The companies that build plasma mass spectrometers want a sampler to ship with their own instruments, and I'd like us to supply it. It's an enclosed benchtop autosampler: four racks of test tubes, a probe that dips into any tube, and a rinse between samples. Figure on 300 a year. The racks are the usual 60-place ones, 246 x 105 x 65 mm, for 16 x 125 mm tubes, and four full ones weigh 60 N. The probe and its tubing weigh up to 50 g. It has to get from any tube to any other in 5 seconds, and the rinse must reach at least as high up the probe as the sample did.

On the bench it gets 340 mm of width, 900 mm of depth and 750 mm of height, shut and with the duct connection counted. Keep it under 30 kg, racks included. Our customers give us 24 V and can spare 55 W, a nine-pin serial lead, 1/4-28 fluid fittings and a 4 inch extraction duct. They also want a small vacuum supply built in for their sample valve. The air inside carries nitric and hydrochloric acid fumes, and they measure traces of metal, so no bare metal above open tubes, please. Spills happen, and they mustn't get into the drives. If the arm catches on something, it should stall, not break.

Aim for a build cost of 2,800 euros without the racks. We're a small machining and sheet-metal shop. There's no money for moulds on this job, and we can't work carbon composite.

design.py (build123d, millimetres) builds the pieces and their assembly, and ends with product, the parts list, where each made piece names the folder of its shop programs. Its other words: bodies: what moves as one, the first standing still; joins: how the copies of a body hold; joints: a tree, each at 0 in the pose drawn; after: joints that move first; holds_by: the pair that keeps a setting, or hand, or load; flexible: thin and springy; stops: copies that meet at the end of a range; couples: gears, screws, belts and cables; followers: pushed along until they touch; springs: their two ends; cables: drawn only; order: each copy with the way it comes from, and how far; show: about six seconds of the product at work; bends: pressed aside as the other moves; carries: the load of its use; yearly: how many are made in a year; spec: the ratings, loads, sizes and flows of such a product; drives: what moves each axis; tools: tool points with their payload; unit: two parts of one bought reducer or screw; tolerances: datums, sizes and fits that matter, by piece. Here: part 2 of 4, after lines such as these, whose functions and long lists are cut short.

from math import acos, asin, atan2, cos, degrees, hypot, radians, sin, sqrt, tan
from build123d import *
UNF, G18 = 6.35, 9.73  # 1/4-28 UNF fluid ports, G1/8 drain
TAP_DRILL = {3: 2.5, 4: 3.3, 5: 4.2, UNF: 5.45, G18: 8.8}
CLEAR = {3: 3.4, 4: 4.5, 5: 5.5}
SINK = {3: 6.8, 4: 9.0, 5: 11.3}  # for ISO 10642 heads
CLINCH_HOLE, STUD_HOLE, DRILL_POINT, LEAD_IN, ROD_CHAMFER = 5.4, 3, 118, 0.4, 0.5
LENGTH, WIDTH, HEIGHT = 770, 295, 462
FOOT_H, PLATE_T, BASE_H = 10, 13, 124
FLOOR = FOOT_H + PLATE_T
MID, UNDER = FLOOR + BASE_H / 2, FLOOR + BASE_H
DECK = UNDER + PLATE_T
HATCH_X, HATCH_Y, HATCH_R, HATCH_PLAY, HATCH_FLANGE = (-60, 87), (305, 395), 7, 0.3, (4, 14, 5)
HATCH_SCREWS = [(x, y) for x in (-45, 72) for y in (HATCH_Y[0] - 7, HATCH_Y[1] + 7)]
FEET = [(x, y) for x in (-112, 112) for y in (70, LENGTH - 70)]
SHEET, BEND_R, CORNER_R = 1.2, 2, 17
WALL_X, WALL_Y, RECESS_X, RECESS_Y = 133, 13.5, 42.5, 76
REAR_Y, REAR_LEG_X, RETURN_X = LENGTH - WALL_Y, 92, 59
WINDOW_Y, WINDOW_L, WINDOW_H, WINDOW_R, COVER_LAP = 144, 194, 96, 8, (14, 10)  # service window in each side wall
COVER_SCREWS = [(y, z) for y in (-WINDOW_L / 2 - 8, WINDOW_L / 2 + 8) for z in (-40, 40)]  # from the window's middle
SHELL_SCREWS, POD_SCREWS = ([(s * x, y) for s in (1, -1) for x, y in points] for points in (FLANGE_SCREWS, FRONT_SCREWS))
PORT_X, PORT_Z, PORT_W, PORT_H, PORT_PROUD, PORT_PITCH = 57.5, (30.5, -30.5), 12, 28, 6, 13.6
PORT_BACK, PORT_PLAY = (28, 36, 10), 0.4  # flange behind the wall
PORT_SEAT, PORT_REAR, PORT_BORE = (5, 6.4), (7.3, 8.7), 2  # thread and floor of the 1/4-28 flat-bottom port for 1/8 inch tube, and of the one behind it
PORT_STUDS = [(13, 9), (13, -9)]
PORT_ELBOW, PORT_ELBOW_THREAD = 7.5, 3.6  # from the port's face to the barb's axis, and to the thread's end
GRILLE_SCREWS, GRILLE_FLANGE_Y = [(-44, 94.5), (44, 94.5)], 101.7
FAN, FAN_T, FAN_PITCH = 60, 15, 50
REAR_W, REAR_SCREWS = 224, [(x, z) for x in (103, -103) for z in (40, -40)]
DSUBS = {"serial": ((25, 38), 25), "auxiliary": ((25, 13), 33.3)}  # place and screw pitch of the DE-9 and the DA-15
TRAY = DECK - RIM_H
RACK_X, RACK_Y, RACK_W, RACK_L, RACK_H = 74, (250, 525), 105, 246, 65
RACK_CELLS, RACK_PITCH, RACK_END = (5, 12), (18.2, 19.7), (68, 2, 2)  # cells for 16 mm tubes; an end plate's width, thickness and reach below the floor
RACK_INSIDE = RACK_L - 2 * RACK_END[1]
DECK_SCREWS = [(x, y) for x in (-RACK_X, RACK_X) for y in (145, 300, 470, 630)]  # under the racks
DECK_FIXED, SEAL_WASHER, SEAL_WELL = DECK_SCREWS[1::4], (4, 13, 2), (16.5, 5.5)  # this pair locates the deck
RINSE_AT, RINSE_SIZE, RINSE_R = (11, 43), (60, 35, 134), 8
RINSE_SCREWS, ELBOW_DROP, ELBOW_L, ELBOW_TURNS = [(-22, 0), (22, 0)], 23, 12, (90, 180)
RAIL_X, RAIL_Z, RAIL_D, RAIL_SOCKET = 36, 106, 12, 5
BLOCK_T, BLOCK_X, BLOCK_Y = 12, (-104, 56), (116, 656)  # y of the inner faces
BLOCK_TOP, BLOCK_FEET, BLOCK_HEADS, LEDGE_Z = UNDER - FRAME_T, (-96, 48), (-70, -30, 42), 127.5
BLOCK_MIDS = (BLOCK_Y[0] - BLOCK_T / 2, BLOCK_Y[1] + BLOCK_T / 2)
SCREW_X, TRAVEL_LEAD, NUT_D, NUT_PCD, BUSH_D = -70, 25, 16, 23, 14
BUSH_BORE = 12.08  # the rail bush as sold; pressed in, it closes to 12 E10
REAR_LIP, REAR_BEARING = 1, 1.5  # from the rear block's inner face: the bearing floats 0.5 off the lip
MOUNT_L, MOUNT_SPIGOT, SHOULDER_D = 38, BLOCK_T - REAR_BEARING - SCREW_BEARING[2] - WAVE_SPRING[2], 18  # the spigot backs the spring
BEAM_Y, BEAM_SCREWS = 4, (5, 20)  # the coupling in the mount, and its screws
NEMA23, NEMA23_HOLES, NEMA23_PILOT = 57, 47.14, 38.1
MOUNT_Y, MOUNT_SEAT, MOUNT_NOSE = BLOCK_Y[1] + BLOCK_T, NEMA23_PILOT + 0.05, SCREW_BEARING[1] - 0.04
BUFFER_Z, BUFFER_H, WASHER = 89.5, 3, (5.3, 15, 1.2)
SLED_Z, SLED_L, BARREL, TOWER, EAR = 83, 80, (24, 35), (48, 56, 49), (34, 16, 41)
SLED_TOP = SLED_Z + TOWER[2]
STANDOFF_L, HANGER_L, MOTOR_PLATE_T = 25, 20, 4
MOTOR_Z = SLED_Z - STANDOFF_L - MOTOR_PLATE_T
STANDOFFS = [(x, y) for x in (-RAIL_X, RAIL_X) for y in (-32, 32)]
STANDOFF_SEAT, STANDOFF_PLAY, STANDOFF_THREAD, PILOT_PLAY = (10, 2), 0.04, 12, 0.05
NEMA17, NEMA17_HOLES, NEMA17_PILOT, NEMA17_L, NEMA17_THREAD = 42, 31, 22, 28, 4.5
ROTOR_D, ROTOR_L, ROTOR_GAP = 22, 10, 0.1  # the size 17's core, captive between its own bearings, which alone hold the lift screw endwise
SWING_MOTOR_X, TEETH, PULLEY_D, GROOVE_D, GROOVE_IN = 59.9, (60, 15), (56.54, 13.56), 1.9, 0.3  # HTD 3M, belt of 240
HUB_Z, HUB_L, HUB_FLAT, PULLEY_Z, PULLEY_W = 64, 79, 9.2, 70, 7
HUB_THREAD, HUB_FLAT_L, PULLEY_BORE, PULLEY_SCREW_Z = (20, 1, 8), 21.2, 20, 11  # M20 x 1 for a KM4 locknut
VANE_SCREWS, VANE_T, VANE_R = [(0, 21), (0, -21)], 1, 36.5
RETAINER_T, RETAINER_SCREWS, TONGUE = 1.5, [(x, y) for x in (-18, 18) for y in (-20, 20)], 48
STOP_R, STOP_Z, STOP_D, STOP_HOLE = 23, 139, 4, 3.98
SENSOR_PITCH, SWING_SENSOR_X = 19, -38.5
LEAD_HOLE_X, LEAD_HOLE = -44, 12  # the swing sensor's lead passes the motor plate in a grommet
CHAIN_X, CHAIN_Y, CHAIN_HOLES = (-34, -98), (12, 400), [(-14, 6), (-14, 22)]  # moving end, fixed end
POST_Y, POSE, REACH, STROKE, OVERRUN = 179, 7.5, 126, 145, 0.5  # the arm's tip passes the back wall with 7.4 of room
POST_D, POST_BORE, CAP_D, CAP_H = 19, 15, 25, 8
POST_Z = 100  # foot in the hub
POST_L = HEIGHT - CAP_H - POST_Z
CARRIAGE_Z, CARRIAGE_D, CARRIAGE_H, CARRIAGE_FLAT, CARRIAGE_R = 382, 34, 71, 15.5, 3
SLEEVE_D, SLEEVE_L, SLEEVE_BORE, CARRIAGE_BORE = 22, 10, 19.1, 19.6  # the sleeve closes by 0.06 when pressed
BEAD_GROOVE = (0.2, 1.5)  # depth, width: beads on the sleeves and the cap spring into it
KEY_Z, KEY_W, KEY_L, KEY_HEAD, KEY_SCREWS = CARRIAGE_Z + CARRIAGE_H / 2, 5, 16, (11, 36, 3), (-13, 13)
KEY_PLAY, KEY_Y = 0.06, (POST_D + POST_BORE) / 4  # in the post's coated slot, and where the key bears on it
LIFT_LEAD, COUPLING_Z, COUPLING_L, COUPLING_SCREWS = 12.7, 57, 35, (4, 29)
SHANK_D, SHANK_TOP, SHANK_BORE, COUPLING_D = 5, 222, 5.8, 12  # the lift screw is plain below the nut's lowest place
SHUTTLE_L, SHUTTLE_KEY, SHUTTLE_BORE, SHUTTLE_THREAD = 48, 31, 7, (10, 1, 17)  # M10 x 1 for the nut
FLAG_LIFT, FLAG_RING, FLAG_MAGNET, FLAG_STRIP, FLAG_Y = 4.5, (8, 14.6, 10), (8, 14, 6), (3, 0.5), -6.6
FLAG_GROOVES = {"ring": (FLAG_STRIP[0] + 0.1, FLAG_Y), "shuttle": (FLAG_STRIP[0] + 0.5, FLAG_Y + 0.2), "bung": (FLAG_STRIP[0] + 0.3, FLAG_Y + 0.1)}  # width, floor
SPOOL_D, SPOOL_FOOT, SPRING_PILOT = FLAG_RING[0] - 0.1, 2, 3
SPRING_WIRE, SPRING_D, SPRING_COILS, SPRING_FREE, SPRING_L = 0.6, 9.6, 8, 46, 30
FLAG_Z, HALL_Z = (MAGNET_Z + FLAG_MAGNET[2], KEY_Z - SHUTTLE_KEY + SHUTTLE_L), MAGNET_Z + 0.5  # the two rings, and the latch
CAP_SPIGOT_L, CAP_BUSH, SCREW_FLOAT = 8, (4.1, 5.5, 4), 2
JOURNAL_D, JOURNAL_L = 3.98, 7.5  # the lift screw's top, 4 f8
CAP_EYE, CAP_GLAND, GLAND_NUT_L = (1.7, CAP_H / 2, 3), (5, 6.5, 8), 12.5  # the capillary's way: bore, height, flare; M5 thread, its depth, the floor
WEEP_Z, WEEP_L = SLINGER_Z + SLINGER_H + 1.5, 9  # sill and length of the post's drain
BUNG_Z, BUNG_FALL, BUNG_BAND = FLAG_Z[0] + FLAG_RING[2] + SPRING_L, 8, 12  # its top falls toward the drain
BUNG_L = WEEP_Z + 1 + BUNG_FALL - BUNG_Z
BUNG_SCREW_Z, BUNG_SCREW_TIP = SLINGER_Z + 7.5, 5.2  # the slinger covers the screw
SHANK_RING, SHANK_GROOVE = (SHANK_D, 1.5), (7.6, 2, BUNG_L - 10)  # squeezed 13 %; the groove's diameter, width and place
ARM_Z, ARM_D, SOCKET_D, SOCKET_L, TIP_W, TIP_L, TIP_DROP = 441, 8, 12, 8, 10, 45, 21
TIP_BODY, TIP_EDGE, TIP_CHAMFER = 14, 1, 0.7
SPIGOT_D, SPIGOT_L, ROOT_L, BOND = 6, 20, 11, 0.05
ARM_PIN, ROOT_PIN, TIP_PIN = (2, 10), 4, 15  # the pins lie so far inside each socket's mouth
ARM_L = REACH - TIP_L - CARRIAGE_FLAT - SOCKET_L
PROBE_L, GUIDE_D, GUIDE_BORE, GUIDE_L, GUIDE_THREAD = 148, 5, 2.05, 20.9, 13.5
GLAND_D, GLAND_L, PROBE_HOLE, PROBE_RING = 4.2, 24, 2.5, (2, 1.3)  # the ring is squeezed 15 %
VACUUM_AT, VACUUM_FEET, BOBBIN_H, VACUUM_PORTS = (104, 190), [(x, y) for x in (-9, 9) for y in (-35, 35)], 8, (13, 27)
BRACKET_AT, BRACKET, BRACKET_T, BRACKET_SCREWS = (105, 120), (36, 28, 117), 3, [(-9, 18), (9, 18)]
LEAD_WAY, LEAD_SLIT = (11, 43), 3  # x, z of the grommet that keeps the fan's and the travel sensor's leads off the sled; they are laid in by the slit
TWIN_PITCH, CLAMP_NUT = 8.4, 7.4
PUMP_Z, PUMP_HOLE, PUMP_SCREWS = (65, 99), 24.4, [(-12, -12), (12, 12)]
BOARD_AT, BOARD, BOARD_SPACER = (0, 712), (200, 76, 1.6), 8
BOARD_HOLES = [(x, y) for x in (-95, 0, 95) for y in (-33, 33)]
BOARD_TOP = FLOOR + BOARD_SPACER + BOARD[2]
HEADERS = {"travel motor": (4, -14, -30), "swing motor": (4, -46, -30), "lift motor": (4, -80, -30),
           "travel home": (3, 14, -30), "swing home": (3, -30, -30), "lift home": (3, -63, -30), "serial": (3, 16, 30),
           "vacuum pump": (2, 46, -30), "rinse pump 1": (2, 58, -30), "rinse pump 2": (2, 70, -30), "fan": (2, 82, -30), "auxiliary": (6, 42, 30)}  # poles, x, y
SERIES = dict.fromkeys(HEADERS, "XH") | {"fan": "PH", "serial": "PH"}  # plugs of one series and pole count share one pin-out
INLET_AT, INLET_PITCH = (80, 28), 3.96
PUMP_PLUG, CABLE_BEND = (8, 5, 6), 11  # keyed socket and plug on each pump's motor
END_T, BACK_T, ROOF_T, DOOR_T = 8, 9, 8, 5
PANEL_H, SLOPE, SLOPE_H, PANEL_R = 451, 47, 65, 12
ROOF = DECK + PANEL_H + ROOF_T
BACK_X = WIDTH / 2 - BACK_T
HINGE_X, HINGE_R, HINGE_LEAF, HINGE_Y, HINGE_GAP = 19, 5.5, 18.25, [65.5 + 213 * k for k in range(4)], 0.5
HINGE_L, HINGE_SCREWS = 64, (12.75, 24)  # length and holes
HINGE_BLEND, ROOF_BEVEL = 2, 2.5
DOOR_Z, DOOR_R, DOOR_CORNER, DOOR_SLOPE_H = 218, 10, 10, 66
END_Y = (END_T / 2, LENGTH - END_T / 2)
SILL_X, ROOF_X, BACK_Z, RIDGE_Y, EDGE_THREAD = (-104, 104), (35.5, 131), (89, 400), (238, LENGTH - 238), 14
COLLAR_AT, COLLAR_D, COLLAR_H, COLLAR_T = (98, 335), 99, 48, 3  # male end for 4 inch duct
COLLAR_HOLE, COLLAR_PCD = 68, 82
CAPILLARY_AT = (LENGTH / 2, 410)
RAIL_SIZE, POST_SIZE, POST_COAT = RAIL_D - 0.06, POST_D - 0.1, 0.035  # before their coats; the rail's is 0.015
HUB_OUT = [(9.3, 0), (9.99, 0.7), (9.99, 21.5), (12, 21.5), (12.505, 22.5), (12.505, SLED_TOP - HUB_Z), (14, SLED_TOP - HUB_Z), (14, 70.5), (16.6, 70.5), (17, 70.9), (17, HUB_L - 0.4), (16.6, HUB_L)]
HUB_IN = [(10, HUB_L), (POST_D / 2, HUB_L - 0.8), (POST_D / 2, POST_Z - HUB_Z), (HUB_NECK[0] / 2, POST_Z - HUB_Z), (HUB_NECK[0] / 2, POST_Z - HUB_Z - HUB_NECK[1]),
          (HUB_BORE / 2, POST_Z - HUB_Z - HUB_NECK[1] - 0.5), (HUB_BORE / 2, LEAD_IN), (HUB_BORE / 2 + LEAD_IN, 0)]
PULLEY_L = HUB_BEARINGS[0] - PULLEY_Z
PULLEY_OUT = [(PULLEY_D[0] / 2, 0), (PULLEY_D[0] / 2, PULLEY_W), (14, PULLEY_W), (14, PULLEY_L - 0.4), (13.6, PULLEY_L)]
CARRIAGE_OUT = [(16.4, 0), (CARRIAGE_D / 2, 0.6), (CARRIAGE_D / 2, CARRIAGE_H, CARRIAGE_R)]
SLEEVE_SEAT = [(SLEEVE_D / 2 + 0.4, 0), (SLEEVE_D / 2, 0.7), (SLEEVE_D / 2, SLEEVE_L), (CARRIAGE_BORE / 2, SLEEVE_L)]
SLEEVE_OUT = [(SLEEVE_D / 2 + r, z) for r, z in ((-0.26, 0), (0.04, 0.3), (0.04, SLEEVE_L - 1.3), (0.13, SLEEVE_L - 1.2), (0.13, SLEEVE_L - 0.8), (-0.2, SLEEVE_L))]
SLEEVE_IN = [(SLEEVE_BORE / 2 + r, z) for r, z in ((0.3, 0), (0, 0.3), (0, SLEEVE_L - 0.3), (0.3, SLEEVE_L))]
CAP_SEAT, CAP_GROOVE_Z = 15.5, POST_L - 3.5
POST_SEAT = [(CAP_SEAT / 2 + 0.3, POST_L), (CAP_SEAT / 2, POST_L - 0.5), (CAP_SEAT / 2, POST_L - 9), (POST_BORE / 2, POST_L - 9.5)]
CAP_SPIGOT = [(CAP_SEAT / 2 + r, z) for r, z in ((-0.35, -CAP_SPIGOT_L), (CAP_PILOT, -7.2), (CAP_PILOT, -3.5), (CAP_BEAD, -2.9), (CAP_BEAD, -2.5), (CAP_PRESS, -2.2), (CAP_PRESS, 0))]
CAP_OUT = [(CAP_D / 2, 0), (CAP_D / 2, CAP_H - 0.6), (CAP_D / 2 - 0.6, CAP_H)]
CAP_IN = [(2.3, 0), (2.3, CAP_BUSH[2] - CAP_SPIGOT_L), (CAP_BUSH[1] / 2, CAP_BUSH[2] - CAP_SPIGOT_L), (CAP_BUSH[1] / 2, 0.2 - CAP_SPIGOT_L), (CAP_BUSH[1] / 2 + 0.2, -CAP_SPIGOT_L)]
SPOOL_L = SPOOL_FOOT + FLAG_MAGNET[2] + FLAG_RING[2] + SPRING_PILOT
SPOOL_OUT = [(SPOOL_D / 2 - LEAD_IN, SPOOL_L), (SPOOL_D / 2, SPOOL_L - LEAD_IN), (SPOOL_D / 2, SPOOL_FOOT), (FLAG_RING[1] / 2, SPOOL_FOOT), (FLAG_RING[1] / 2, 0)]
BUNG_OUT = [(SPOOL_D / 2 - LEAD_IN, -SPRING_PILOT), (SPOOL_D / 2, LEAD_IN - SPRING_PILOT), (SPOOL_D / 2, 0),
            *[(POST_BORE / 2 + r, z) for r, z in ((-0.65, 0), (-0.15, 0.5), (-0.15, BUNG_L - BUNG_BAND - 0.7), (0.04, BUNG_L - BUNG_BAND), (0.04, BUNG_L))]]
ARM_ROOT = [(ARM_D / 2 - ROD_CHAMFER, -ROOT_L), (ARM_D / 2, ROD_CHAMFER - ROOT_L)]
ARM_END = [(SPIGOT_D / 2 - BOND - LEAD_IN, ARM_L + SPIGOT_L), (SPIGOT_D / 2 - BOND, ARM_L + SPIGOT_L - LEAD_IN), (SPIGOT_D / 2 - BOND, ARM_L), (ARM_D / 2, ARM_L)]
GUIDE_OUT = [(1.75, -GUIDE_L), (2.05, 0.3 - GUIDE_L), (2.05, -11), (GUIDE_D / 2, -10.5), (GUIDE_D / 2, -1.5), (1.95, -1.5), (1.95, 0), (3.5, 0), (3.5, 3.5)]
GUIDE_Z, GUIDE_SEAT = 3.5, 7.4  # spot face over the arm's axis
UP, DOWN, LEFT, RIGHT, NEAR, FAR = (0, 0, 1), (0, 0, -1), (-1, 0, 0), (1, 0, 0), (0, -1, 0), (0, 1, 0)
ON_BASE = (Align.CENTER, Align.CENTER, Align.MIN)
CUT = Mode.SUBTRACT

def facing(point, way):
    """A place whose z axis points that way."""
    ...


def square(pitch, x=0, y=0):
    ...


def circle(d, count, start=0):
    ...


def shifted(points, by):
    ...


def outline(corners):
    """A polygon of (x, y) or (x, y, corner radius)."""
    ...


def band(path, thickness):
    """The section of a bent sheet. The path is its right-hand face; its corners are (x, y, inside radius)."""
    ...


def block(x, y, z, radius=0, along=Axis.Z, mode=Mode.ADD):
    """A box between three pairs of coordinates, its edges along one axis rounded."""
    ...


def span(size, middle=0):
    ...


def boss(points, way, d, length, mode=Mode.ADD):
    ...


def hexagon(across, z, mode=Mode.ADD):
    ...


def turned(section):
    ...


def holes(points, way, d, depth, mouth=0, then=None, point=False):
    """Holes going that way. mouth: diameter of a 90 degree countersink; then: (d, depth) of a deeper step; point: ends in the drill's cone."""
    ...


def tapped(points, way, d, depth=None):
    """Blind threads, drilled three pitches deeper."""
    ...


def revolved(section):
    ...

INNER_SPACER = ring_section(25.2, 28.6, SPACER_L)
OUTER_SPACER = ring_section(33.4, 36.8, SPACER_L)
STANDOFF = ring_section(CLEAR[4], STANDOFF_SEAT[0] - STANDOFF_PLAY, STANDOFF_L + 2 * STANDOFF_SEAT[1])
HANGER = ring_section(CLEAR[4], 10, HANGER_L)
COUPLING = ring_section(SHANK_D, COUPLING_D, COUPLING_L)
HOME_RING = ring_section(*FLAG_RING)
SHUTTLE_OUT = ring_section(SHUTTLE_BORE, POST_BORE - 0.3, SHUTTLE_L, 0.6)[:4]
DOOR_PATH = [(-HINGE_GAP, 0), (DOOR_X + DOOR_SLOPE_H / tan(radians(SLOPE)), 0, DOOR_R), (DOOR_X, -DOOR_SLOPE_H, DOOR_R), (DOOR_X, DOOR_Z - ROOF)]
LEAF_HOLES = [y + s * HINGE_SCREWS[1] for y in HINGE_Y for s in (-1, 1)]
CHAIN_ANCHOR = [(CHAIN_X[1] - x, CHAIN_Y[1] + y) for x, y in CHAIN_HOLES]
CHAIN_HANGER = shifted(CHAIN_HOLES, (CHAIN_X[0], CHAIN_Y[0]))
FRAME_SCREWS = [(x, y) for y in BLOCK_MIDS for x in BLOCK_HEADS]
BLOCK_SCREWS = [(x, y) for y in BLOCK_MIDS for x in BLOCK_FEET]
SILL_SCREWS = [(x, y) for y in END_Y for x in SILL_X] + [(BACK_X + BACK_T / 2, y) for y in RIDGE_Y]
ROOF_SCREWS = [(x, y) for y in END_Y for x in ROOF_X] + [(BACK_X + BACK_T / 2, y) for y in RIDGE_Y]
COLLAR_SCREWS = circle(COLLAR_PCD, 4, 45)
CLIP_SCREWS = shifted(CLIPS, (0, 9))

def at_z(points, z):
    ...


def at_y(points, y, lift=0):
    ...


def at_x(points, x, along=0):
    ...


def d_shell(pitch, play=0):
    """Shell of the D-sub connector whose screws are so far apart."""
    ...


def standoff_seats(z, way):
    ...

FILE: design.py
# ======== Swing drive
def make_motor_plate():
    """Two NEMA 17 faces; the slots set the belt's tension. The lift motor's pilot and the four standoffs have bored seats."""
    with BuildPart() as part:
        with BuildSketch():
            add(outline([(-56, -39, 4), (44, -39, 4), (52, -23, 4), (83, -23, 4), (83, 23, 4), (52, 23, 4), (44, 39, 4), (-56, 39, 4)]))
            Circle((NEMA17_PILOT + PILOT_PLAY) / 2, mode=CUT)
            with Locations(*square(NEMA17_HOLES)):
                Circle(CLEAR[3] / 2, mode=CUT)
            with Locations((SWING_MOTOR_X, 0)):
                SlotCenterToCenter(3, NEMA17_PILOT + 0.3, mode=CUT)
                with Locations(*square(NEMA17_HOLES)):
                    SlotCenterToCenter(3, CLEAR[3], mode=CUT)
            with Locations(*STANDOFFS):
                Circle(CLEAR[4] / 2, mode=CUT)
            with Locations((LEAD_HOLE_X, 0)):
                Circle(LEAD_HOLE / 2, mode=CUT)
        extrude(amount=MOTOR_PLATE_T)
        standoff_seats(MOTOR_PLATE_T, DOWN)
        holes(at_z(CHAIN_HANGER, 0), UP, 4, MOTOR_PLATE_T)
    return part.part


def make_standoff():
    return revolved(STANDOFF)


def make_chain_hanger():
    return revolved(HANGER)


def make_inner_spacer():
    return revolved(INNER_SPACER)


def make_outer_spacer():
    return revolved(OUTER_SPACER)


def make_hub():
    """M20 x 1 and the pulley's flat below, two 6805 seats, and the post's socket above."""
    with BuildPart() as part:
        turned(HUB_OUT + HUB_IN)
        block(span(20), (HUB_FLAT - 0.05, 11), (0, HUB_FLAT_L), mode=CUT)
        holes([(0, 17, STOP_Z - HUB_Z)], NEAR, 4, 17)  # set screw
        holes([(0, -17, STOP_Z - HUB_Z)], FAR, STOP_HOLE, 17)  # stop pin
    return part.part


def make_home_vane():
    """The large pulley's flange. Its vane is a half disc, so the swing sensor tells on which side of home the arm stands."""
    with BuildPart() as part:
        with BuildSketch():
            Circle(VANE_R)
            Rectangle(2 * VANE_R, VANE_R, align=(Align.CENTER, Align.MAX), mode=CUT)
            Circle(30.2)
            Circle(14.15, mode=CUT)
            with Locations(*VANE_SCREWS):
                Circle(CLEAR[3] / 2, mode=CUT)
        extrude(amount=VANE_T)
    return part.part


def make_retainer():
    """Clamps the outer rings; its tongue is the travel's home flag."""
    x, y = TOWER[0] / 2, TOWER[1] / 2
    half = [(3, -TONGUE, 1), (3, -y, 3), (x, -y, 4), (x, y, 4)]
    with BuildPart() as part:
        extrude(outline(half + [(-a, b, r) for a, b, r in half[::-1]]), RETAINER_T)
        holes([(0, 0, 0)], UP, 34, RETAINER_T)
        holes(at_z(RETAINER_SCREWS, 0), UP, CLEAR[3], RETAINER_T)
        holes([(0, STOP_R, 0)], UP, STOP_D + 0.4, RETAINER_T)
    return part.part


# ======== Lift and arm
def make_lift_coupling():
    """A set screw on each shaft's flat; the shafts butt inside it. The motor's screw lies below the hub, where a key reaches it."""
    with BuildPart() as part:
        turned(COUPLING)
        holes([(-COUPLING_D / 2, 0, z) for z in COUPLING_SCREWS], RIGHT, 3, COUPLING_D / 2)
    return part.part


def keyway(z, length, y, play=0, mode=CUT):
    """The drive key's round-ended section, from y[0] to y[1]."""
    with BuildSketch(Plane.XZ.offset(-y[1])) as sketch:
        with Locations((0, z)):
            SlotOverall(length - play, KEY_W - play, rotation=90)
    extrude(sketch.sketch, y[1] - y[0], mode=mode)


SLOT_COAT = 2 * POST_COAT  # a slot is cut wider by the coat on both its flanks
POST_SLOT = (KEY_Z - POST_Z - (STROKE - OVERRUN) / 2, KEY_L + STROKE + OVERRUN)  # middle, length
POST_WEEP = (WEEP_Z + WEEP_L / 2 - POST_Z, WEEP_L)
POST_FLAT = (9, 8)  # distance from the axis, length


def make_post():
    """The slot's ends stop the lift. Only polymers and stainless steel stand behind the slot, and what gets in there leaves by the drain over the bung."""
    radius = POST_SIZE / 2
    with BuildPart() as part:
        turned([(POST_BORE / 2, 0), (radius - ROD_CHAMFER, 0), (radius, ROD_CHAMFER), (radius, POST_L - ROD_CHAMFER), (radius - ROD_CHAMFER, POST_L), *POST_SEAT])
        boss([(0, 0, CAP_GROOVE_Z)], UP, CAP_SEAT + 2 * BEAD_GROOVE[0], BEAD_GROOVE[1], CUT)
        for slot in (POST_SLOT, POST_WEEP):
            keyway(*slot, (0, POST_D), -SLOT_COAT)
        holes([(0, 0, BUNG_SCREW_Z - POST_Z)], FAR, 3, POST_D)
        block(span(POST_D), (POST_FLAT[0], POST_D), span(POST_FLAT[1], STOP_Z - POST_Z), mode=CUT)
    return part.part


def make_cap():
    """Pressed into the post (z = 0 is the post's end). The lift screw's top floats in its bush. The capillary passes through its head, where a nut wedges a ferrule onto it."""
    (bore, z, flare), (d, depth, floor) = CAP_EYE, CAP_GLAND
    with BuildPart() as part:
        turned([*CAP_SPIGOT, *CAP_OUT, (0, CAP_H), (0, 0), *CAP_IN])
        holes([(0, -CAP_D / 2, z)], FAR, bore, CAP_D, flare)
        holes([(0, CAP_D / 2, z)], NEAR, d, depth, then=(TAP_DRILL[d], floor))
    return part.part


def strip_groove(name, length):
    width, floor = FLAG_GROOVES[name]
    block(span(width), (-POST_D, floor), (0, length), mode=CUT)


def make_home_ring():
    """One is bonded to each end of the home strip. The shuttle lifts the upper; the lower carries the magnet's spool, and the spring bears on it."""
    with BuildPart() as part:
        turned(HOME_RING)
        strip_groove("ring", FLAG_RING[2])
    return part.part


def make_magnet_spool():
    """Its foot carries the magnet and lands on the hub. Its stem is bonded into the lower home ring, PPSU in PPSU over 250 mm2, which traps the magnet."""
    return revolved([*SPOOL_OUT, (SHANK_BORE / 2 + 0.3, 0), (SHANK_BORE / 2, 0.3), (SHANK_BORE / 2, SPOOL_L)])


def make_home_spring():
    return revolved([(SPRING_D / 2 - r, z) for r, z in ((SPRING_WIRE, 0), (0, 0), (0, SPRING_L), (SPRING_WIRE, SPRING_L))])


def make_post_bung():
    """Shuts the post's bore above the deck; z = 0 is the home spring's seat. Its band seals on the post and its O-ring on the lift screw's shank.
    The home strip's groove opens at the high side of its top, and is packed with PFPE grease."""
    d, width, z = SHANK_GROOVE
    radius = BUNG_OUT[-1][0]
    with BuildPart() as part:
        turned([(SHANK_BORE / 2, -SPRING_PILOT), *BUNG_OUT, (SHANK_BORE / 2, BUNG_L)])
        boss([(0, 0, z)], UP, d, width, CUT)
        extrude(Plane.YZ * outline([(-radius, BUNG_L), (radius, BUNG_L - BUNG_FALL), (POST_D, BUNG_L - BUNG_FALL), (POST_D, BUNG_L)]), POST_D, both=True, mode=CUT)
        holes([(0, BUNG_SCREW_TIP, BUNG_SCREW_Z - BUNG_Z)], FAR, 3.1, radius)
        strip_groove("bung", BUNG_L)
    return part.part


def make_shuttle():
    d, pitch, depth = SHUTTLE_THREAD
    with BuildPart() as part:
        turned([(0, 0), *SHUTTLE_OUT, (0, SHUTTLE_L)])
        holes([(0, 0, 0)], UP, d, depth, then=(d - pitch, depth + 2 * pitch))
        holes([(0, 0, 0)], UP, SHUTTLE_BORE, SHUTTLE_L)
        keyway(SHUTTLE_KEY, KEY_L, (0, POST_D))
        strip_groove("shuttle", SHUTTLE_L)
    return part.part


ARM_FLAT = (ARM_Z - CARRIAGE_Z - 12, CARRIAGE_H)
KEY_FLAT = span(KEY_HEAD[1] + 1, CARRIAGE_H / 2)

def make_carriage():
    """The arm's rod bottoms in the socket, and a cross pin clocks it."""
    arm, mouth = ARM_Z - CARRIAGE_Z, -CARRIAGE_FLAT - SOCKET_L
    with BuildPart() as part:
        turned(CARRIAGE_OUT + [(r, CARRIAGE_H - z) for r, z in SLEEVE_SEAT] + SLEEVE_SEAT[::-1])
        boss([(0, 0, SLEEVE_L - BEAD_GROOVE[1]), (0, 0, CARRIAGE_H - SLEEVE_L)], UP, SLEEVE_D + 2 * BEAD_GROOVE[0], BEAD_GROOVE[1], CUT)
        block(span(CARRIAGE_D), (-CARRIAGE_D, -CARRIAGE_FLAT), ARM_FLAT, mode=CUT)
        block(span(CARRIAGE_D), (CARRIAGE_FLAT, CARRIAGE_D), KEY_FLAT, mode=CUT)
        boss([(0, -CARRIAGE_FLAT, arm)], NEAR, SOCKET_D, SOCKET_L)
        holes([(0, mouth, arm)], FAR, ARM_D + BOND, ROOT_L, ARM_D + 2 * LEAD_IN)
        holes([(SOCKET_D / 2, mouth + ROOT_PIN, arm)], LEFT, ARM_PIN[0], SOCKET_D)
        holes([(0, 0, CARRIAGE_H / 2 + z) for z in KEY_SCREWS], FAR, 3, CARRIAGE_D)
        keyway(CARRIAGE_H / 2, KEY_L, (0, CARRIAGE_D))
    return part.part


def make_drive_key():
    """Passes through carriage and post into the shuttle, and so carries both lift and swing."""
    with BuildPart() as part:
        block(span(KEY_HEAD[0]), (CARRIAGE_FLAT, CARRIAGE_FLAT + KEY_HEAD[2]), span(KEY_HEAD[1]), 3, Axis.Y)
        keyway(0, KEY_L, (4, CARRIAGE_FLAT), KEY_PLAY, Mode.ADD)
        holes([(0, CARRIAGE_FLAT, z) for z in KEY_SCREWS], FAR, CLEAR[3], KEY_HEAD[2])
    return part.part


def make_carriage_sleeve():
    return revolved(SLEEVE_OUT + SLEEVE_IN[::-1])


def make_arm_rod():
    """Bonded and pinned at both ends; the two pin holes are parallel, so the probe hangs plumb. The lift's stall force gives 63 MPa at the socket."""
    with BuildPart() as part:
        turned([(0, -ROOT_L), *ARM_ROOT, *ARM_END[::-1], (0, ARM_L + SPIGOT_L)])
        holes([(ARM_D / 2, 0, z) for z in (-ROOT_PIN, ARM_L + TIP_PIN)], LEFT, ARM_PIN[0], ARM_D)
    return part.part


def make_arm_tip():
    """About the probe's axis, z = 0 on the arm's axis: a sleeve that turns down into the probe's holder."""
    radius = TIP_W / 2
    with BuildPart() as part:
        with BuildSketch(Plane.XZ.offset(radius)):
            Circle(radius)
            add(outline([(-radius, 0), (-radius, -TIP_DROP, 2), (radius, -TIP_DROP, 2), (radius, 0)]))
        extrude(amount=-TIP_BODY)
        fillet(part.faces().sort_by(Axis.Y)[0].edges(), TIP_EDGE)
        revolve(outline([(0, TIP_BODY - radius), (radius, TIP_BODY - radius), (radius, TIP_L - TIP_CHAMFER), (radius - TIP_CHAMFER, TIP_L), (0, TIP_L)]), Axis.Y)
        holes([(0, TIP_L, 0)], NEAR, SPIGOT_D, SPIGOT_L + 1, SPIGOT_D + 2 * LEAD_IN, point=True)
        holes([(radius, TIP_L - TIP_PIN, 0)], LEFT, ARM_PIN[0], TIP_W)
        holes([(0, 0, radius)], DOWN, GUIDE_D, GUIDE_THREAD, then=(GLAND_D, GLAND_L), point=True)
        holes([(0, 0, GUIDE_Z)], UP, GUIDE_SEAT, radius)
        Hole(PROBE_HOLE / 2)
    return part.part


def make_probe_guide():
    """Screws into the tip and shuts in the O-ring that grips the probe."""
    top = GUIDE_OUT[-1][1]
    return revolved([(GUIDE_BORE / 2, -GUIDE_L), *GUIDE_OUT, (GUIDE_BORE / 2 + LEAD_IN, top), (GUIDE_BORE / 2, top - LEAD_IN)])


# ======== Enclosure
END_PANEL = [(-WIDTH / 2, 0), (BACK_X, 0), (BACK_X, PANEL_H), (-WIDTH / 2 + SLOPE_H / tan(radians(SLOPE)), PANEL_H, PANEL_R), (-WIDTH / 2, PANEL_H - SLOPE_H, PANEL_R)]


def make_end_panel():
    with BuildPart() as part:
        extrude(outline(END_PANEL), END_T)
        tapped([(x, 0, END_T / 2) for x in SILL_X], FAR, 4, EDGE_THREAD)
        tapped([(x, PANEL_H, END_T / 2) for x in ROOF_X], NEAR, 4, EDGE_THREAD)
        tapped([(BACK_X, y, END_T / 2) for y in BACK_Z], LEFT, 4, EDGE_THREAD)
    return part.part


def make_back_panel():
    with BuildPart() as part:
        block((0, LENGTH), (0, PANEL_H), (0, BACK_T))
        holes([(x, y, 0) for x in END_Y for y in BACK_Z], UP, CLEAR[4], BACK_T)
        holes([(*CAPILLARY_AT, 0)], UP, 4.5, BACK_T)
        tapped([(x, 0, BACK_T / 2) for x in RIDGE_Y], FAR, 4, EDGE_THREAD)
        tapped([(x, PANEL_H, BACK_T / 2) for x in RIDGE_Y], NEAR, 4, EDGE_THREAD)
    return part.part


def make_roof():
    with BuildPart() as part:
        block((HINGE_X + HINGE_GAP, WIDTH / 2), (0, LENGTH), (0, ROOF_T))
        chamfer(part.edges().filter_by(Axis.Y).group_by(Axis.X)[0].sort_by(Axis.Z)[-1], ROOF_BEVEL)
        holes([(*COLLAR_AT, 0)], UP, COLLAR_HOLE, ROOF_T)
        holes(at_z(ROOF_SCREWS, 0), UP, CLEAR[4], ROOF_T)
        holes(at_z(shifted(COLLAR_SCREWS, COLLAR_AT) + [(HINGE_X + HINGE_SCREWS[0], y) for y in LEAF_HOLES], 0), UP, 4, ROOF_T)
    return part.part


def make_door():
    """Origin on the top face, under the hinge line."""
    with BuildPart() as part:
        extrude(Plane.XZ * band(DOOR_PATH, DOOR_T), -LENGTH)
        fillet(part.edges().filter_by(Axis.Z).group_by(Axis.X)[-1] + part.edges().filter_by(Axis.X).group_by(Axis.Z)[0], DOOR_CORNER)
        holes([(-HINGE_SCREWS[0], y, 0) for y in LEAF_HOLES], DOWN, 4, DOOR_T)
    return part.part


def make_collar():
    """A cup whose floor (top face at z = 0) is screwed to the roof. The duct is strapped over it, for a duct screw would stand bare above the tubes."""
    radius, top = COLLAR_D / 2, COLLAR_H - COLLAR_T
    with BuildPart() as part:
        turned([(COLLAR_HOLE / 2, -COLLAR_T), (radius, -COLLAR_T), (radius, top), (radius - COLLAR_T, top), (radius - COLLAR_T, 0), (COLLAR_HOLE / 2, 0)])
        holes(at_z(COLLAR_SCREWS, 0), DOWN, CLEAR[4], COLLAR_T)
    return part.part


# ======== Bought parts
HEADS = {"ISO4762": {3: (5.5, 3, 2.5), 4: (7, 4, 3), 5: (8.5, 5, 4)}, "ISO7380": {3: (5.7, 1.65, 2), 4: (7.6, 2.2, 2.5), 5: (9.5, 2.75, 3)},
         "ISO7045": {3: (5.6, 2.4, 0), 4: (8, 3.1, 0)}, "ISO10642": {3: (6.72, 0, 2), 4: (8.96, 0, 2.5), 5: (11.2, 0, 3)},
         "ISO4017": {3: (5.5, 2, 0)}, "ISO4026": {3: (3, 0, 1.5), 4: (4, 0, 2)}}  # across, height, key


def screw(name):
    standard, size = name.split()
    d, length = map(int, size[1:].split("x"))
    across, high, key = HEADS[standard][d]
    r, rim = d / 2, across / 2
    head = {"ISO4762": [(r, 0), (rim, 0), (rim, 0.9 * high), (0.9 * rim, high)],
            "ISO7380": [(r, 0), (rim, 0), (rim, 0.45 * high, 0.4 * high), (0.45 * rim, high)],
            "ISO7045": [(r, 0), (rim, 0), (rim, high, 0.55 * high)],
            "ISO10642": [(r, r - rim), (rim, 0)], "ISO4017": [(r, 0), (r, high)], "ISO4026": [(r, 0)]}[standard]
    with BuildPart() as part:
        turned([(0, -length), (0.38 * d, -length), (r, 0.12 * d - length), *head, (0, high)])
        if key:
            hexagon(key, (high - 0.35 * d, high), CUT)
        elif standard == "ISO4017":
            hexagon(across, (0, high))
        else:
            block(span(d), span(0.2 * d), (0.45 * high, high), mode=CUT)
            block(span(0.2 * d), span(d), (0.45 * high, high), mode=CUT)
    return part.part


def nut(d, across, high):
    with BuildPart() as part:
        hexagon(across, (0, high))
        Hole(d / 2)
    return part.part


def ring(bore, outside, high):
    return revolved([(bore / 2, 0), (outside / 2, 0), (outside / 2, high), (bore / 2, high)])


def pin(d, length, first=0.1):
    return revolved([(0, 0), (d / 2 - first * d, 0), *([(d / 2, first * d)] if first else []), (d / 2, length - 0.1 * d), (0.4 * d, length), (0, length)])


def make_rack():
    """Moulded three-tier rack, 60 places; its length is taken over the end plates."""
    with BuildPart() as part:
        with BuildSketch(Plane.XY.offset(35), Plane.XY.offset(RACK_H - 3)):
            RectangleRounded(RACK_W - 3, RACK_INSIDE, 6)
            with GridLocations(*RACK_PITCH, *RACK_CELLS):
                Rectangle(16.6, 17.4, mode=CUT)
        extrude(amount=3)
        with Locations((0, 0, 3)), GridLocations(RACK_W - 6, 158, 2, 2), GridLocations(0, 42, 1, 2):
            Box(2.4, 12, RACK_H - 1.5, align=ON_BASE)
        for side in (-1, 1):
            y = (side * RACK_INSIDE / 2, side * RACK_L / 2)
            block(span(RACK_END[0]), y, (-RACK_END[2], RACK_H + 4), 2, Axis.Y)
            block(span(39), y, (RACK_H, RACK_H + 4), mode=CUT)
            block(span(36), y, (11, 34), 2, Axis.Y, CUT)
            with Locations((0, y[1], 49.5)), Locations(*[(x, 0, z) for x in (-27, 27) for z in (-13.5, 13.5)]):
                Box(6, 2.4, 2.4)  # the tiers' catches, each over its slot
                with Locations((0, 0, -2.4)):
                    Box(4, 2 * RACK_END[1], 2.4, mode=CUT)
            boss([(0, y[1], 37)], (0, side, 0), 2.5, 0.5)
        with BuildSketch() as floor:
            RectangleRounded(RACK_W, RACK_INSIDE, 6)
        drains = [place * Wire.make_rect(2.4, 2.4) for place in GridLocations(RACK_PITCH[0] / 4, RACK_PITCH[1] / 4, 4 * RACK_CELLS[0], 4 * RACK_CELLS[1]).local_locations]
        extrude(Face(floor.sketch.wire(), drains), 3, dir=UP, clean=False)
    return part.part


def hinge_leaf(side):
    """One leaf of a torque hinge about its pin; the door's leaf (-1) has the outer knuckles, the pin and its nut."""
    middle = 22
    with BuildPart() as part:
        block((0, side * HINGE_LEAF), (-HINGE_R, -0.2), span(HINGE_L), 0.8)
        Cylinder(HINGE_R, HINGE_L)
        fillet(part.edges().filter_by(Axis.Z).sort_by_distance((side * HINGE_R, -0.2, 0))[0], HINGE_BLEND)
        holes([(side * HINGE_SCREWS[0], -0.2, s * HINGE_SCREWS[1]) for s in (-1, 1)], NEAR, 8.6, 2.3, then=(CLEAR[4], HINGE_R))
        if side > 0:
            boss([(0, 0, middle / 2), (0, 0, -middle / 2 - HINGE_L)], UP, 2 * HINGE_R + 0.6, HINGE_L, CUT)
            Hole(2.5)
        else:
            Cylinder(HINGE_R + 0.3, middle, mode=CUT)
            Cylinder(2.5, middle)
            for end in (-1, 1):
                hexagon(8.2, (end * (HINGE_L / 2 - 1.5), end * HINGE_L / 2), CUT)
                hexagon(7, (end * (HINGE_L / 2 - 1.5), end * (HINGE_L / 2 - 0.3)))
    return part.part


def stepper(size, length, pilot, shaft):
    """The case hangs under its face at z = 0."""
    block(span(size), span(size), (-length, 0), 4)
    boss([(0, 0, 0)], UP, pilot, 1.6)
    block(span(14), (size / 2, size / 2 + 5), (1 - length, 8 - length))  # socket with its plug
    holes([(0, 0, 1.6)], DOWN, shaft + 0.06, length - 1)


def rotor_core(gap=0, mode=Mode.ADD):
    boss([(0, 0, -(NEMA17_L + ROTOR_L) / 2 - gap)], UP, ROTOR_D + 2 * gap, ROTOR_L + 2 * gap, mode)


def make_small_motor():
    with BuildPart() as part:
        stepper(NEMA17, NEMA17_L, NEMA17_PILOT, 5)
        rotor_core(ROTOR_GAP, CUT)
        holes(at_z(square(NEMA17_HOLES), 0), DOWN, 3, NEMA17_THREAD)
    return part.part


def make_large_motor():
    with BuildPart() as part:
        stepper(NEMA23, 41, NEMA23_PILOT, 6.35)
        for x, y in square(NEMA23_HOLES):
            block(span(20, 1.22 * x), span(20, 1.22 * y), (-41, -5), 4, mode=CUT)
        holes(at_z(square(NEMA23_HOLES), 0), DOWN, 5, 5)
    return part.part


def motor_shaft(d, inside, out, flat, core=False):
    with BuildPart() as part:
        boss([(0, 0, -inside)], UP, d, inside + out)
        if core:
            rotor_core()
        block((d / 2 - 0.5, d), span(d), (out - flat, out), mode=CUT)
    return part.part


def make_travel_screw():
    """z = 0 at the near shoulder."""
    length = BLOCK_Y[1] - BLOCK_Y[0] + REAR_BEARING
    with BuildPart() as part:
        turned([(0, -8), (3.6, -8), (4.003, -7.6), (4.003, 0), (5, 0), (5, length), (4.003, length), (4.003, length + 7), (4, length + 8), (4, length + 25.6), (3.6, length + 26), (0, length + 26)])
        block(span(8), (-5, -3.5), (length + 14, length + 26), mode=CUT)
    return part.part


def make_lift_screw():
    """z = 0 at the coupling's top. The plain shank runs from the motor's shaft up through the post's bung."""
    length, plain = (z - COUPLING_Z - COUPLING_L for z in (HEIGHT - CAP_H - CAP_SPIGOT_L - SCREW_FLOAT, SHANK_TOP))
    with BuildPart() as part:
        turned([(0, -14), (2.2, -14), (SHANK_D / 2, -13.7), (SHANK_D / 2, plain), (3.175, plain + 1), (3.175, length - 1), (2.6, length), (JOURNAL_D / 2, length),
                (JOURNAL_D / 2, length + JOURNAL_L - 0.5), (1.6, length + JOURNAL_L), (0, length + JOURNAL_L)])
        block((-3, -2), span(SHANK_D), (-14, -2), mode=CUT)
    return part.part


def make_capillary_nut():
    """z = 0 on the gland's floor; its inner cone closes the ferrule."""
    with BuildPart() as part:
        turned([(1.6, 2.7), (2.2, 2.7), (CAP_GLAND[0] / 2, 3), (CAP_GLAND[0] / 2, 9), (0.9, 9), (0.9, 5.5), (1.04, 5.5)])
        hexagon(6, (9, GLAND_NUT_L))
        Hole(0.9)
    return part.part


def make_home_strip():
    with BuildPart() as part:
        block(span(FLAG_STRIP[0]), (FLAG_Y - FLAG_STRIP[1], FLAG_Y), (0, FLAG_Z[1] + FLAG_RING[2] - FLAG_Z[0]))
    return part.part


def make_lift_sensor():
    """Hall latch in a threaded barrel; the element lies at the tip, toward -z."""
    with BuildPart() as part:
        hexagon(8, (0, 4))
        boss([(0, 0, 0)], DOWN, 5, 9)
    return part.part


def make_travel_nut():
    with BuildPart() as part:
        turned([(5.04, -26), (7.5, -26), (7.95, -25.5), (7.95, 0), (15, 0), (15, 5), (5.04, 5)])
        holes(at_z(circle(NUT_PCD, 4, 45), 0), UP, CLEAR[3], 5)
    return part.part


def make_beam_coupling():
    with BuildPart() as part:
        turned([(4, 0), (10, 0), (10, 9), (8, 9), (8, 10), (10, 10), (10, 15), (8, 15), (8, 16), (10, 16), (10, 25), (3.175, 25), (3.175, 12.5), (4, 12.5)])
        holes([(0, 0, z) for z in BEAM_SCREWS], NEAR, 4, 10)
    return part.part


def grooves(k, z):
    boss(at_z(circle(PULLEY_D[k] - 2 * GROOVE_IN, TEETH[k]), z[0]), UP, GROOVE_D, z[1] - z[0], CUT)


def make_hub_pulley():
    """Its set screw bears on the hub's flat, and the locknut clamps it against the bearings."""
    with BuildPart() as part:
        turned([(PULLEY_BORE / 2, 0), *PULLEY_OUT, (PULLEY_BORE / 2, PULLEY_L)])
        grooves(0, (0, PULLEY_W))
        holes(at_z(VANE_SCREWS, 0), UP, 3, PULLEY_W)
        holes([(0, 0, PULLEY_SCREW_Z)], FAR, 3, PULLEY_OUT[2][0])
    return part.part


def make_motor_pulley():
    with BuildPart() as part:
        turned([(2.5, -8), (8, -8), (8, -0.5), (9.5, -0.5), (9.5, 0.3), (PULLEY_D[1] / 2, 0.3), (PULLEY_D[1] / 2, 8), (2.5, 8)])
        grooves(1, (0.3, 8))
        holes([(0, 0, -4.2)], RIGHT, 3, 8)
    return part.part


def make_belt():
    lean = acos((PULLEY_D[0] - PULLEY_D[1]) / 2 / SWING_MOTOR_X)
    with BuildPart() as part:
        for back, mode in ((1.2, Mode.ADD), (0, CUT)):
            big, small = (d / 2 + back for d in PULLEY_D)
            a, b = (big * cos(lean), big * sin(lean)), (SWING_MOTOR_X + small * cos(lean), small * sin(lean))
            with BuildSketch():
                with BuildLine():
                    ThreePointArc(a, (-big, 0), (a[0], -a[1]))
                    Line((a[0], -a[1]), (b[0], -b[1]))
                    ThreePointArc((b[0], -b[1]), (SWING_MOTOR_X + small, 0), b)
                    Line(b, a)
                make_face()
            extrude(amount=6, dir=UP, mode=mode)
    return part.part


def make_locknut():
    with BuildPart() as part:
        turned([(10, 0), (16, 0), (16, 4.5), (13, 6), (10, 6)])
        with PolarLocations(16, 4):
            Box(4, 4, 12, mode=CUT)
    return part.part


def make_sensor():
    """Slotted optical switch; the jaws open toward +x."""
    with BuildPart() as part:
        block(span(14), span(6), (0, 10))
        block(span(6.4), span(SENSOR_PITCH + 6), (0, 2.5), 3)
        block((-1, 7), span(6), (3, 7), mode=CUT)
        holes([(0, y, 0) for y in span(SENSOR_PITCH)], UP, 3.2, 2.5)
    return part.part


def make_chain_end():
    """End link of the cable chain, whose mouth is at the origin."""
    with BuildPart() as part:
        block(span(14), (0, 10), span(10))
        block((-20, -7), (0, 28), span(10))
        block(span(11), (0, 10), span(8), mode=CUT)
        holes(at_z(CHAIN_HOLES, -5), UP, CLEAR[4], 10, SINK[4])
    return part.part


def make_cable_clip():
    with BuildPart() as part:
        block(span(18), span(8), (0, 12), 2, Axis.Y)
        block(span(10), (0, 14), (0, 2))
        block(span(15), span(8), (2, 10.5), mode=CUT)
        holes([(0, 9, 0)], UP, CLEAR[3], 2)
    return part.part


def make_fan():
    with BuildPart() as part:
        block(span(FAN), span(FAN), (0, FAN_T), 4)
        Hole(28.5)
        boss([(0, 0, 2)], UP, 25, FAN_T - 2)
        with Locations((0, 0, FAN_T - 1)), PolarLocations(20, 4):
            Box(19, 2.5, 2)
        with Locations((0, 0, 7)), PolarLocations(19, 7):
            Box(15, 12, 0.8, rotation=(40, 0, 0))
        holes(at_z(square(FAN_PITCH), 0), UP, CLEAR[3], FAN_T)
    return part.part


def barbs(points, way, length):
    """Hose spigots, each with the nut that clamps its hose."""
    boss(points, way, 3.4, length)
    boss([tuple(Vector(p) + Vector(way) * (length - 7)) for p in points], way, CLAMP_NUT, 6)
    boss(points, way, 2.2, length, CUT)


def make_vacuum_pump():
    with BuildPart() as part:
        block(span(30), span(80), (0, 2), 3)
        block(span(36), (-28, -3), (2, 38), 4, Axis.Y)
        boss([(0, -3, 20)], FAR, 30, 32)
        block(span(PUMP_PLUG[0]), (29, 29 + PUMP_PLUG[1]), span(PUMP_PLUG[2], 20))
        barbs([(0, -28, z) for z in VACUUM_PORTS], NEAR, 10)
        holes(at_z(VACUUM_FEET, 0), UP, CLEAR[3], 2)
    return part.part


def make_rinse_pump():
    with BuildPart() as part:
        block(span(30), (-30, 0), span(30), 3, Axis.Y)
        boss([(0, 0, 0)], FAR, 24, 30)
        block(span(PUMP_PLUG[0]), (30, 30 + PUMP_PLUG[1]), span(PUMP_PLUG[2]))
        barbs([(-7, -30, 0), (7, -30, 0)], NEAR, 10)
        holes(at_y(PUMP_SCREWS, 0), NEAR, 3, 8)
    return part.part


def make_barb():
    with BuildPart() as part:
        turned([(1.1, -6), (UNF / 2, -6), (UNF / 2, 0), (4.5, 0), (4.5, 4), (1.1, 4)])
        barbs([(0, 0, 3)], UP, 10)
    return part.part


def make_twin_barb():
    with BuildPart() as part:
        boss([(0, 0, -6)], UP, UNF, 6)
        boss([(0, 0, 0)], UP, TWIN_PITCH + CLAMP_NUT, 5)
        barbs([(x, 0, 3) for x in span(TWIN_PITCH)], UP, 10)
        boss([(0, 0, -6)], UP, 3, 8, CUT)
        block(span(TWIN_PITCH + 2.4), span(2.4), (1.2, 3.6), mode=CUT)
    return part.part


def make_elbow():
    """Swivel elbow; it hangs under z = 0, with its barb toward +y."""
    end, neck = -ELBOW_DROP - 4, (4.5 - ELBOW_DROP, -PLATE_T)
    with BuildPart() as part:
        hexagon(7, neck)
        turned([(0, end), (4, end), (4, neck[0]), (3.4, neck[0]), (3.4, neck[1]), (4, neck[1]), (4, 0), (UNF / 2, 0), (UNF / 2, 7), (0, 7)])
        barbs([(0, 0, -ELBOW_DROP)], FAR, ELBOW_L)
        boss([(0, 0, 7)], DOWN, 3, ELBOW_DROP + 8.5, CUT)
    return part.part


def make_grommet(hole, wall):
    bore, flange = hole / 2 - 1.4, hole / 2 + 1.5
    return revolved([(bore, -1.5), (flange, -1.5), (flange, 0), (hole / 2, 0), (hole / 2, wall), (flange, wall), (flange, wall + 1.5), (bore, wall + 1.5)])


def make_port_elbow():
    """Swivel elbow whose nose seals on the floor of a 1/4-28 flat-bottom port; z = 0 is the port's face, and its barb points to -x."""
    floor, thread, top = -PORT_SEAT[1], -PORT_ELBOW_THREAD, PORT_ELBOW + 4
    with BuildPart() as part:
        turned([(0, floor), (2.6, floor), (2.6, thread), (UNF / 2, thread), (UNF / 2, 3.5), (4, 3.5), (4, top, 1), (0, top)])
        hexagon(8, (0.5, 3))
        barbs([(0, 0, PORT_ELBOW)], LEFT, ELBOW_L)
        boss([(0, 0, floor)], UP, 2.4, PORT_ELBOW + 1.2 - floor, CUT)
    return part.part


def make_drain_barb():
    with BuildPart() as part:
        turned([(0, -31), (2.8, -31), (3.7, -26), (3.25, -26), (3.25, -16), (G18 / 2, -16), (G18 / 2, 8), (0, 8)])
        hexagon(13, (-16, 0))
        Hole(2.3)
    return part.part


def make_drain_tube():
    with BuildPart() as part:
        with BuildLine(Plane.XZ):
            Line((0, 0), (0, -15))
            JernArc((0, -15), (0, -1), 55, -30)
        with BuildSketch():
            Circle(4.75)
            Circle(3.2, mode=CUT)
        sweep()
    return part.part


def make_switch():
    with BuildPart() as part:
        block(span(21), span(15), (0, 2))
        block(span(19), span(12.7), (-11, 0))
        extrude(Plane.XZ * outline([(-8.3, 2), (8.3, 2), (8.3, 5.1), (-8.3, 3.1)]), 5, both=True)
        extrude(Plane.XZ * outline([(-10.1, -SHEET), (-9.5, -6), (9.5, -6), (10.1, -SHEET)]), 2, both=True)  # catches
        for x in (-3.5, 3.5):
            block(span(0.8, x), span(4.8), (-17.1, -11))
    return part.part


def make_dsub(name):
    _, pitch = DSUBS[name]
    with BuildPart() as part:
        block(span(pitch + 6), span(12.5), (-4, 0), 1)
        extrude(d_shell(pitch), 6)
        extrude(Pos(0, 0, 1) * d_shell(pitch, -0.5), 5, mode=CUT)
        block(span(pitch - 8), span(8), (-12, -4))
        holes([(x, 0, 0) for x in span(pitch)], DOWN, 3, 4)
    return part.part


def make_jack_post():
    """Holds the socket, and takes the 4-40 locking screw of its plug."""
    with BuildPart() as part:
        hexagon(4.75, (0, 4.8))
        boss([(0, 0, 0)], DOWN, 3, 5)
        holes([(0, 0, 4.8)], DOWN, 2.85, 4)
    return part.part


def connector(poles, pitch, deep, high):
    with BuildPart() as part:
        block(span((poles + 1) * pitch), span(deep), (0, 0.7 * high))
        block(span((poles + 0.3) * pitch), span(deep - 1.6), (0, high))
    return part.part


def make_board_spacer():
    with BuildPart() as part:
        hexagon(5.5, (0, BOARD_SPACER))
        boss([(0, 0, 0)], DOWN, 3, 8)
        holes([(0, 0, BOARD_SPACER)], DOWN, 3, 6)
    return part.part


def make_controller():
    with BuildPart() as part:
        block(span(BOARD[0]), span(BOARD[1]), (0, BOARD[2]))
        holes(at_z(BOARD_HOLES, 0), UP, 3.2, BOARD[2])
        holes([(x, INLET_AT[1], 0) for x in span(INLET_PITCH, INLET_AT[0])], UP, 1.7, BOARD[2])
    return part.part


# ======== Places
SLED = Pos(0, POST_Y, 0)
POST = SLED * Rot(0, 0, POSE)
TIP = POST * Pos(0, -REACH, ARM_Z)
SIDES = [Pos(0, 0, MID), Pos(0, 0, MID) * Rot(0, 180, 0)]  # right and left housing
PANEL_Y = REAR_Y + SHEET  # outer face of the rear panel
PORT_Y, PORT_FACE = WALL_Y + SHEET + PORT_BACK[2], WALL_Y - PORT_PROUD
GLAND = POST * facing((0, CAP_D / 2 - CAP_GLAND[2], HEIGHT - CAP_H + CAP_EYE[1]), FAR)
RINSE_OUT, RINSE_IN, VACUUM_OUT, VACUUM_IN = [MID + z + s * PORT_PITCH / 2 for z in PORT_Z for s in (1, -1)]
WALL_STUDS = [p for z in PORT_Z for p in shifted(PORT_STUDS, (PORT_X, z))]
PLATE_TOP = MOTOR_Z + MOTOR_PLATE_T
SENSORS = [Pos(0, BLOCK_MIDS[0], LEDGE_Z) * Rot(0, 0, 90), SLED * Pos(SWING_SENSOR_X, 0, SLED_Z) * Rot(180, 0, 0)]
PUMPS = [Pos(*BRACKET_AT, FLOOR + z) for z in PUMP_Z]
LEAD_X, LEAD_Z = BRACKET_AT[0] + LEAD_WAY[0], FLOOR + LEAD_WAY[1]
TRAVEL_MOTOR = facing((SCREW_X, MOUNT_Y + MOUNT_L, RAIL_Z), NEAR)
SCREW_BEARINGS = [facing((SCREW_X, BLOCK_Y[0], RAIL_Z), NEAR), facing((SCREW_X, BLOCK_Y[1] + REAR_BEARING, RAIL_Z), FAR)]
HINGES = [facing((HINGE_X, y, ROOF + HINGE_R), NEAR) for y in HINGE_Y]


def places(points, way, on=Location()):
    return [on * facing(p, way) for p in points]

def headers(poles, series="XH"):
    return [Pos(BOARD_AT[0] + x, BOARD_AT[1] + y, BOARD_TOP) for name, (n, x, y) in HEADERS.items() if (n, SERIES[name]) == (poles, series)]


SCREWS = {  # size, and where each head bears. On the drives they and the locknut are set with medium thread locker.
    "Foot screw": ("ISO7380 M4x16", places(at_z(FEET, 5), DOWN)),
    "Shell screw": ("ISO7380 M4x20", places(at_z(SHELL_SCREWS + POD_SCREWS + GRILLE_SCREWS, FOOT_H), DOWN)),
    "Hatch screw": ("ISO7380 M4x16", places(at_z(HATCH_SCREWS, FOOT_H - HATCH_FLANGE[2]), DOWN)),
    "Block screw": ("ISO4762 M5x25", places(at_z(BLOCK_SCREWS, FOOT_H - WASHER[2]), DOWN)),
    "Panel screw": ("ISO7380 M4x6", places(at_y(REAR_SCREWS, PANEL_Y, MID), FAR)),
    "Cover screw": ("ISO7380 M4x6", [spot for side in SIDES for spot in places(at_x(COVER_SCREWS, WALL_X + SHEET, WINDOW_Y), RIGHT, side)]),
    "Frame screw": ("ISO10642 M3x10", places(at_z(FRAME_SCREWS, UNDER - 0.04), UP)),
    "Rail screw": ("ISO10642 M5x16", [facing((x, y, RAIL_Z), way) for y, way in ((BLOCK_Y[0] - BLOCK_T + 0.05, NEAR), (MOUNT_Y - 0.05, FAR)) for x in (-RAIL_X, RAIL_X)]),
    "Mount screw": ("ISO4762 M4x50", places(at_z(square(NEMA23_HOLES), -5), DOWN, TRAVEL_MOTOR)),
    "Beam set screw": ("ISO4026 M4x6", places([(SCREW_X, MOUNT_Y + BEAM_Y + y, RAIL_Z + shaft / 2 + 5.5) for y, shaft in zip(BEAM_SCREWS, (8, 6.35))], UP)),
    "Nut screw": ("ISO4762 M3x12", places(at_y(shifted(circle(NUT_PCD, 4, 45), (SCREW_X, RAIL_Z)), EAR[1] / 2 + 5), FAR, SLED)),
    "Retainer screw": ("ISO7380 M3x8", places(at_z(RETAINER_SCREWS, SLED_TOP + RETAINER_T), UP, SLED)),
    "Standoff screw": ("ISO4762 M4x40", places(at_z(STANDOFFS, MOTOR_Z), DOWN, SLED)),
    "Motor screw": ("ISO7380 M3x8", places(at_z(square(NEMA17_HOLES), PLATE_TOP), UP, SLED)),
    "Tension screw": ("ISO4017 M3x8", places(at_z(square(NEMA17_HOLES, SWING_MOTOR_X), PLATE_TOP), UP, SLED)),  # a spanner reaches them under the belt
    "Sensor screw": ("ISO7380 M3x8", [place * Pos(0, y, 2.5) for place in SENSORS for y in span(SENSOR_PITCH)]),
    "Hanger screw": ("ISO10642 M4x35", places(at_z(CHAIN_HANGER, MOTOR_Z - HANGER_L - 9.98), DOWN, SLED)),
    "Anchor screw": ("ISO10642 M4x20", places(at_z(CHAIN_ANCHOR, FLOOR + 9.98), UP)),
    "Vane screw": ("ISO7380 M3x6", places(at_z(VANE_SCREWS, PULLEY_Z + PULLEY_W + VANE_T), UP, POST)),
    "Pulley set screw": ("ISO4026 M3x5", [SLED * facing((SWING_MOTOR_X + 7, 0, PULLEY_Z - 4.2), RIGHT), POST * facing((0, HUB_FLAT - 0.05 + 5, PULLEY_Z + PULLEY_SCREW_Z), FAR)]),
    "Lift set screw": ("ISO4026 M3x4", places([(-COUPLING_D / 2, 0, COUPLING_Z + z) for z in COUPLING_SCREWS], LEFT, SLED)),
    "Post set screw": ("ISO4026 M4x8", places([(0, POST_FLAT[0] + 8, STOP_Z)], FAR, POST)),
    "Bracket screw": ("ISO7380 M4x12", places(at_z(shifted(BRACKET_SCREWS, BRACKET_AT), FLOOR + BRACKET_T), UP)),
    "Pump screw": ("ISO4762 M3x10", [place for pump in PUMPS for place in places(at_y(PUMP_SCREWS, BRACKET_T), FAR, pump)]),
    "Bobbin screw": ("ISO7380 M3x5", places(at_z(shifted(VACUUM_FEET, VACUUM_AT), FLOOR + BOBBIN_H + 2), UP)),
    "Board screw": ("ISO7380 M3x6", places(at_z(shifted(BOARD_HOLES, BOARD_AT), BOARD_TOP), UP)),
    "Clip screw": ("ISO7380 M3x10", places(at_z(CLIP_SCREWS, FLOOR + 2), UP)),
}
PEEK_SCREWS = {  # no bare metal in the sample space
    "Deck screw": ("ISO7045 M4x12", places(at_z(DECK_SCREWS + SHELL_SCREWS, TRAY - SEAL_WELL[1] + SEAL_WASHER[2]), UP)),
    "Rinse screw": ("ISO7045 M4x25", places(at_z(shifted(RINSE_SCREWS, RINSE_AT), UNDER), DOWN)),
    "Key screw": ("ISO7045 M3x8", places([(0, CARRIAGE_FLAT + KEY_HEAD[2], KEY_Z + z) for z in KEY_SCREWS], FAR, POST)),
    "Bung screw": ("ISO4026 M3x4", places([(0, BUNG_SCREW_TIP + 4, BUNG_SCREW_Z)], FAR, POST)),
    "Sill screw": ("ISO7045 M4x25", places(at_z(SILL_SCREWS, UNDER), DOWN)),
    "Back screw": ("ISO7045 M4x20", places([(WIDTH / 2, y, DECK + z) for y in END_Y for z in BACK_Z], RIGHT)),
    "Roof screw": ("ISO7045 M4x20", places(at_z(ROOF_SCREWS, ROOF), UP)),
    "Collar screw": ("ISO7045 M4x10", places(at_z(shifted(COLLAR_SCREWS, COLLAR_AT), ROOF + COLLAR_T), UP)),
    "Hinge screw": ("ISO7045 M4x10", places([(HINGE_X + HINGE_SCREWS[0], y, ROOF + 3) for y in LEAF_HOLES], UP)),
    "Door screw": ("ISO7045 M4x8", places([(HINGE_X - HINGE_SCREWS[0], y, ROOF + 3) for y in LEAF_HOLES], UP)),
}


def each(shape, spots):
    return [spot * shape for spot in spots]


def screws(name):
    size, spots = (SCREWS | PEEK_SCREWS)[name]
    return each(screw(size), spots)


if __name__ == "__main__":
    clinch_nut = revolved([(2, -0.9), (CLINCH_HOLE / 2, -0.9), (CLINCH_HOLE / 2, 0), (3.95, 0), (3.95, 2), (2, 2)])
    foot = revolved([(2.2, 5), (4.5, 5), (4.5, 0), (10.5, 0), (12.5, FOOT_H), (2.2, FOOT_H)])
    buffer = revolved([(0, -BUFFER_H), (4.2, -BUFFER_H), (5, 0), (0, 0)])
    bush = revolved([(BUSH_BORE / 2, -15), (6.7, -15), (7.01, -14.4), (7.01, 0), (10, 0), (10, 1), (BUSH_BORE / 2, 1)])
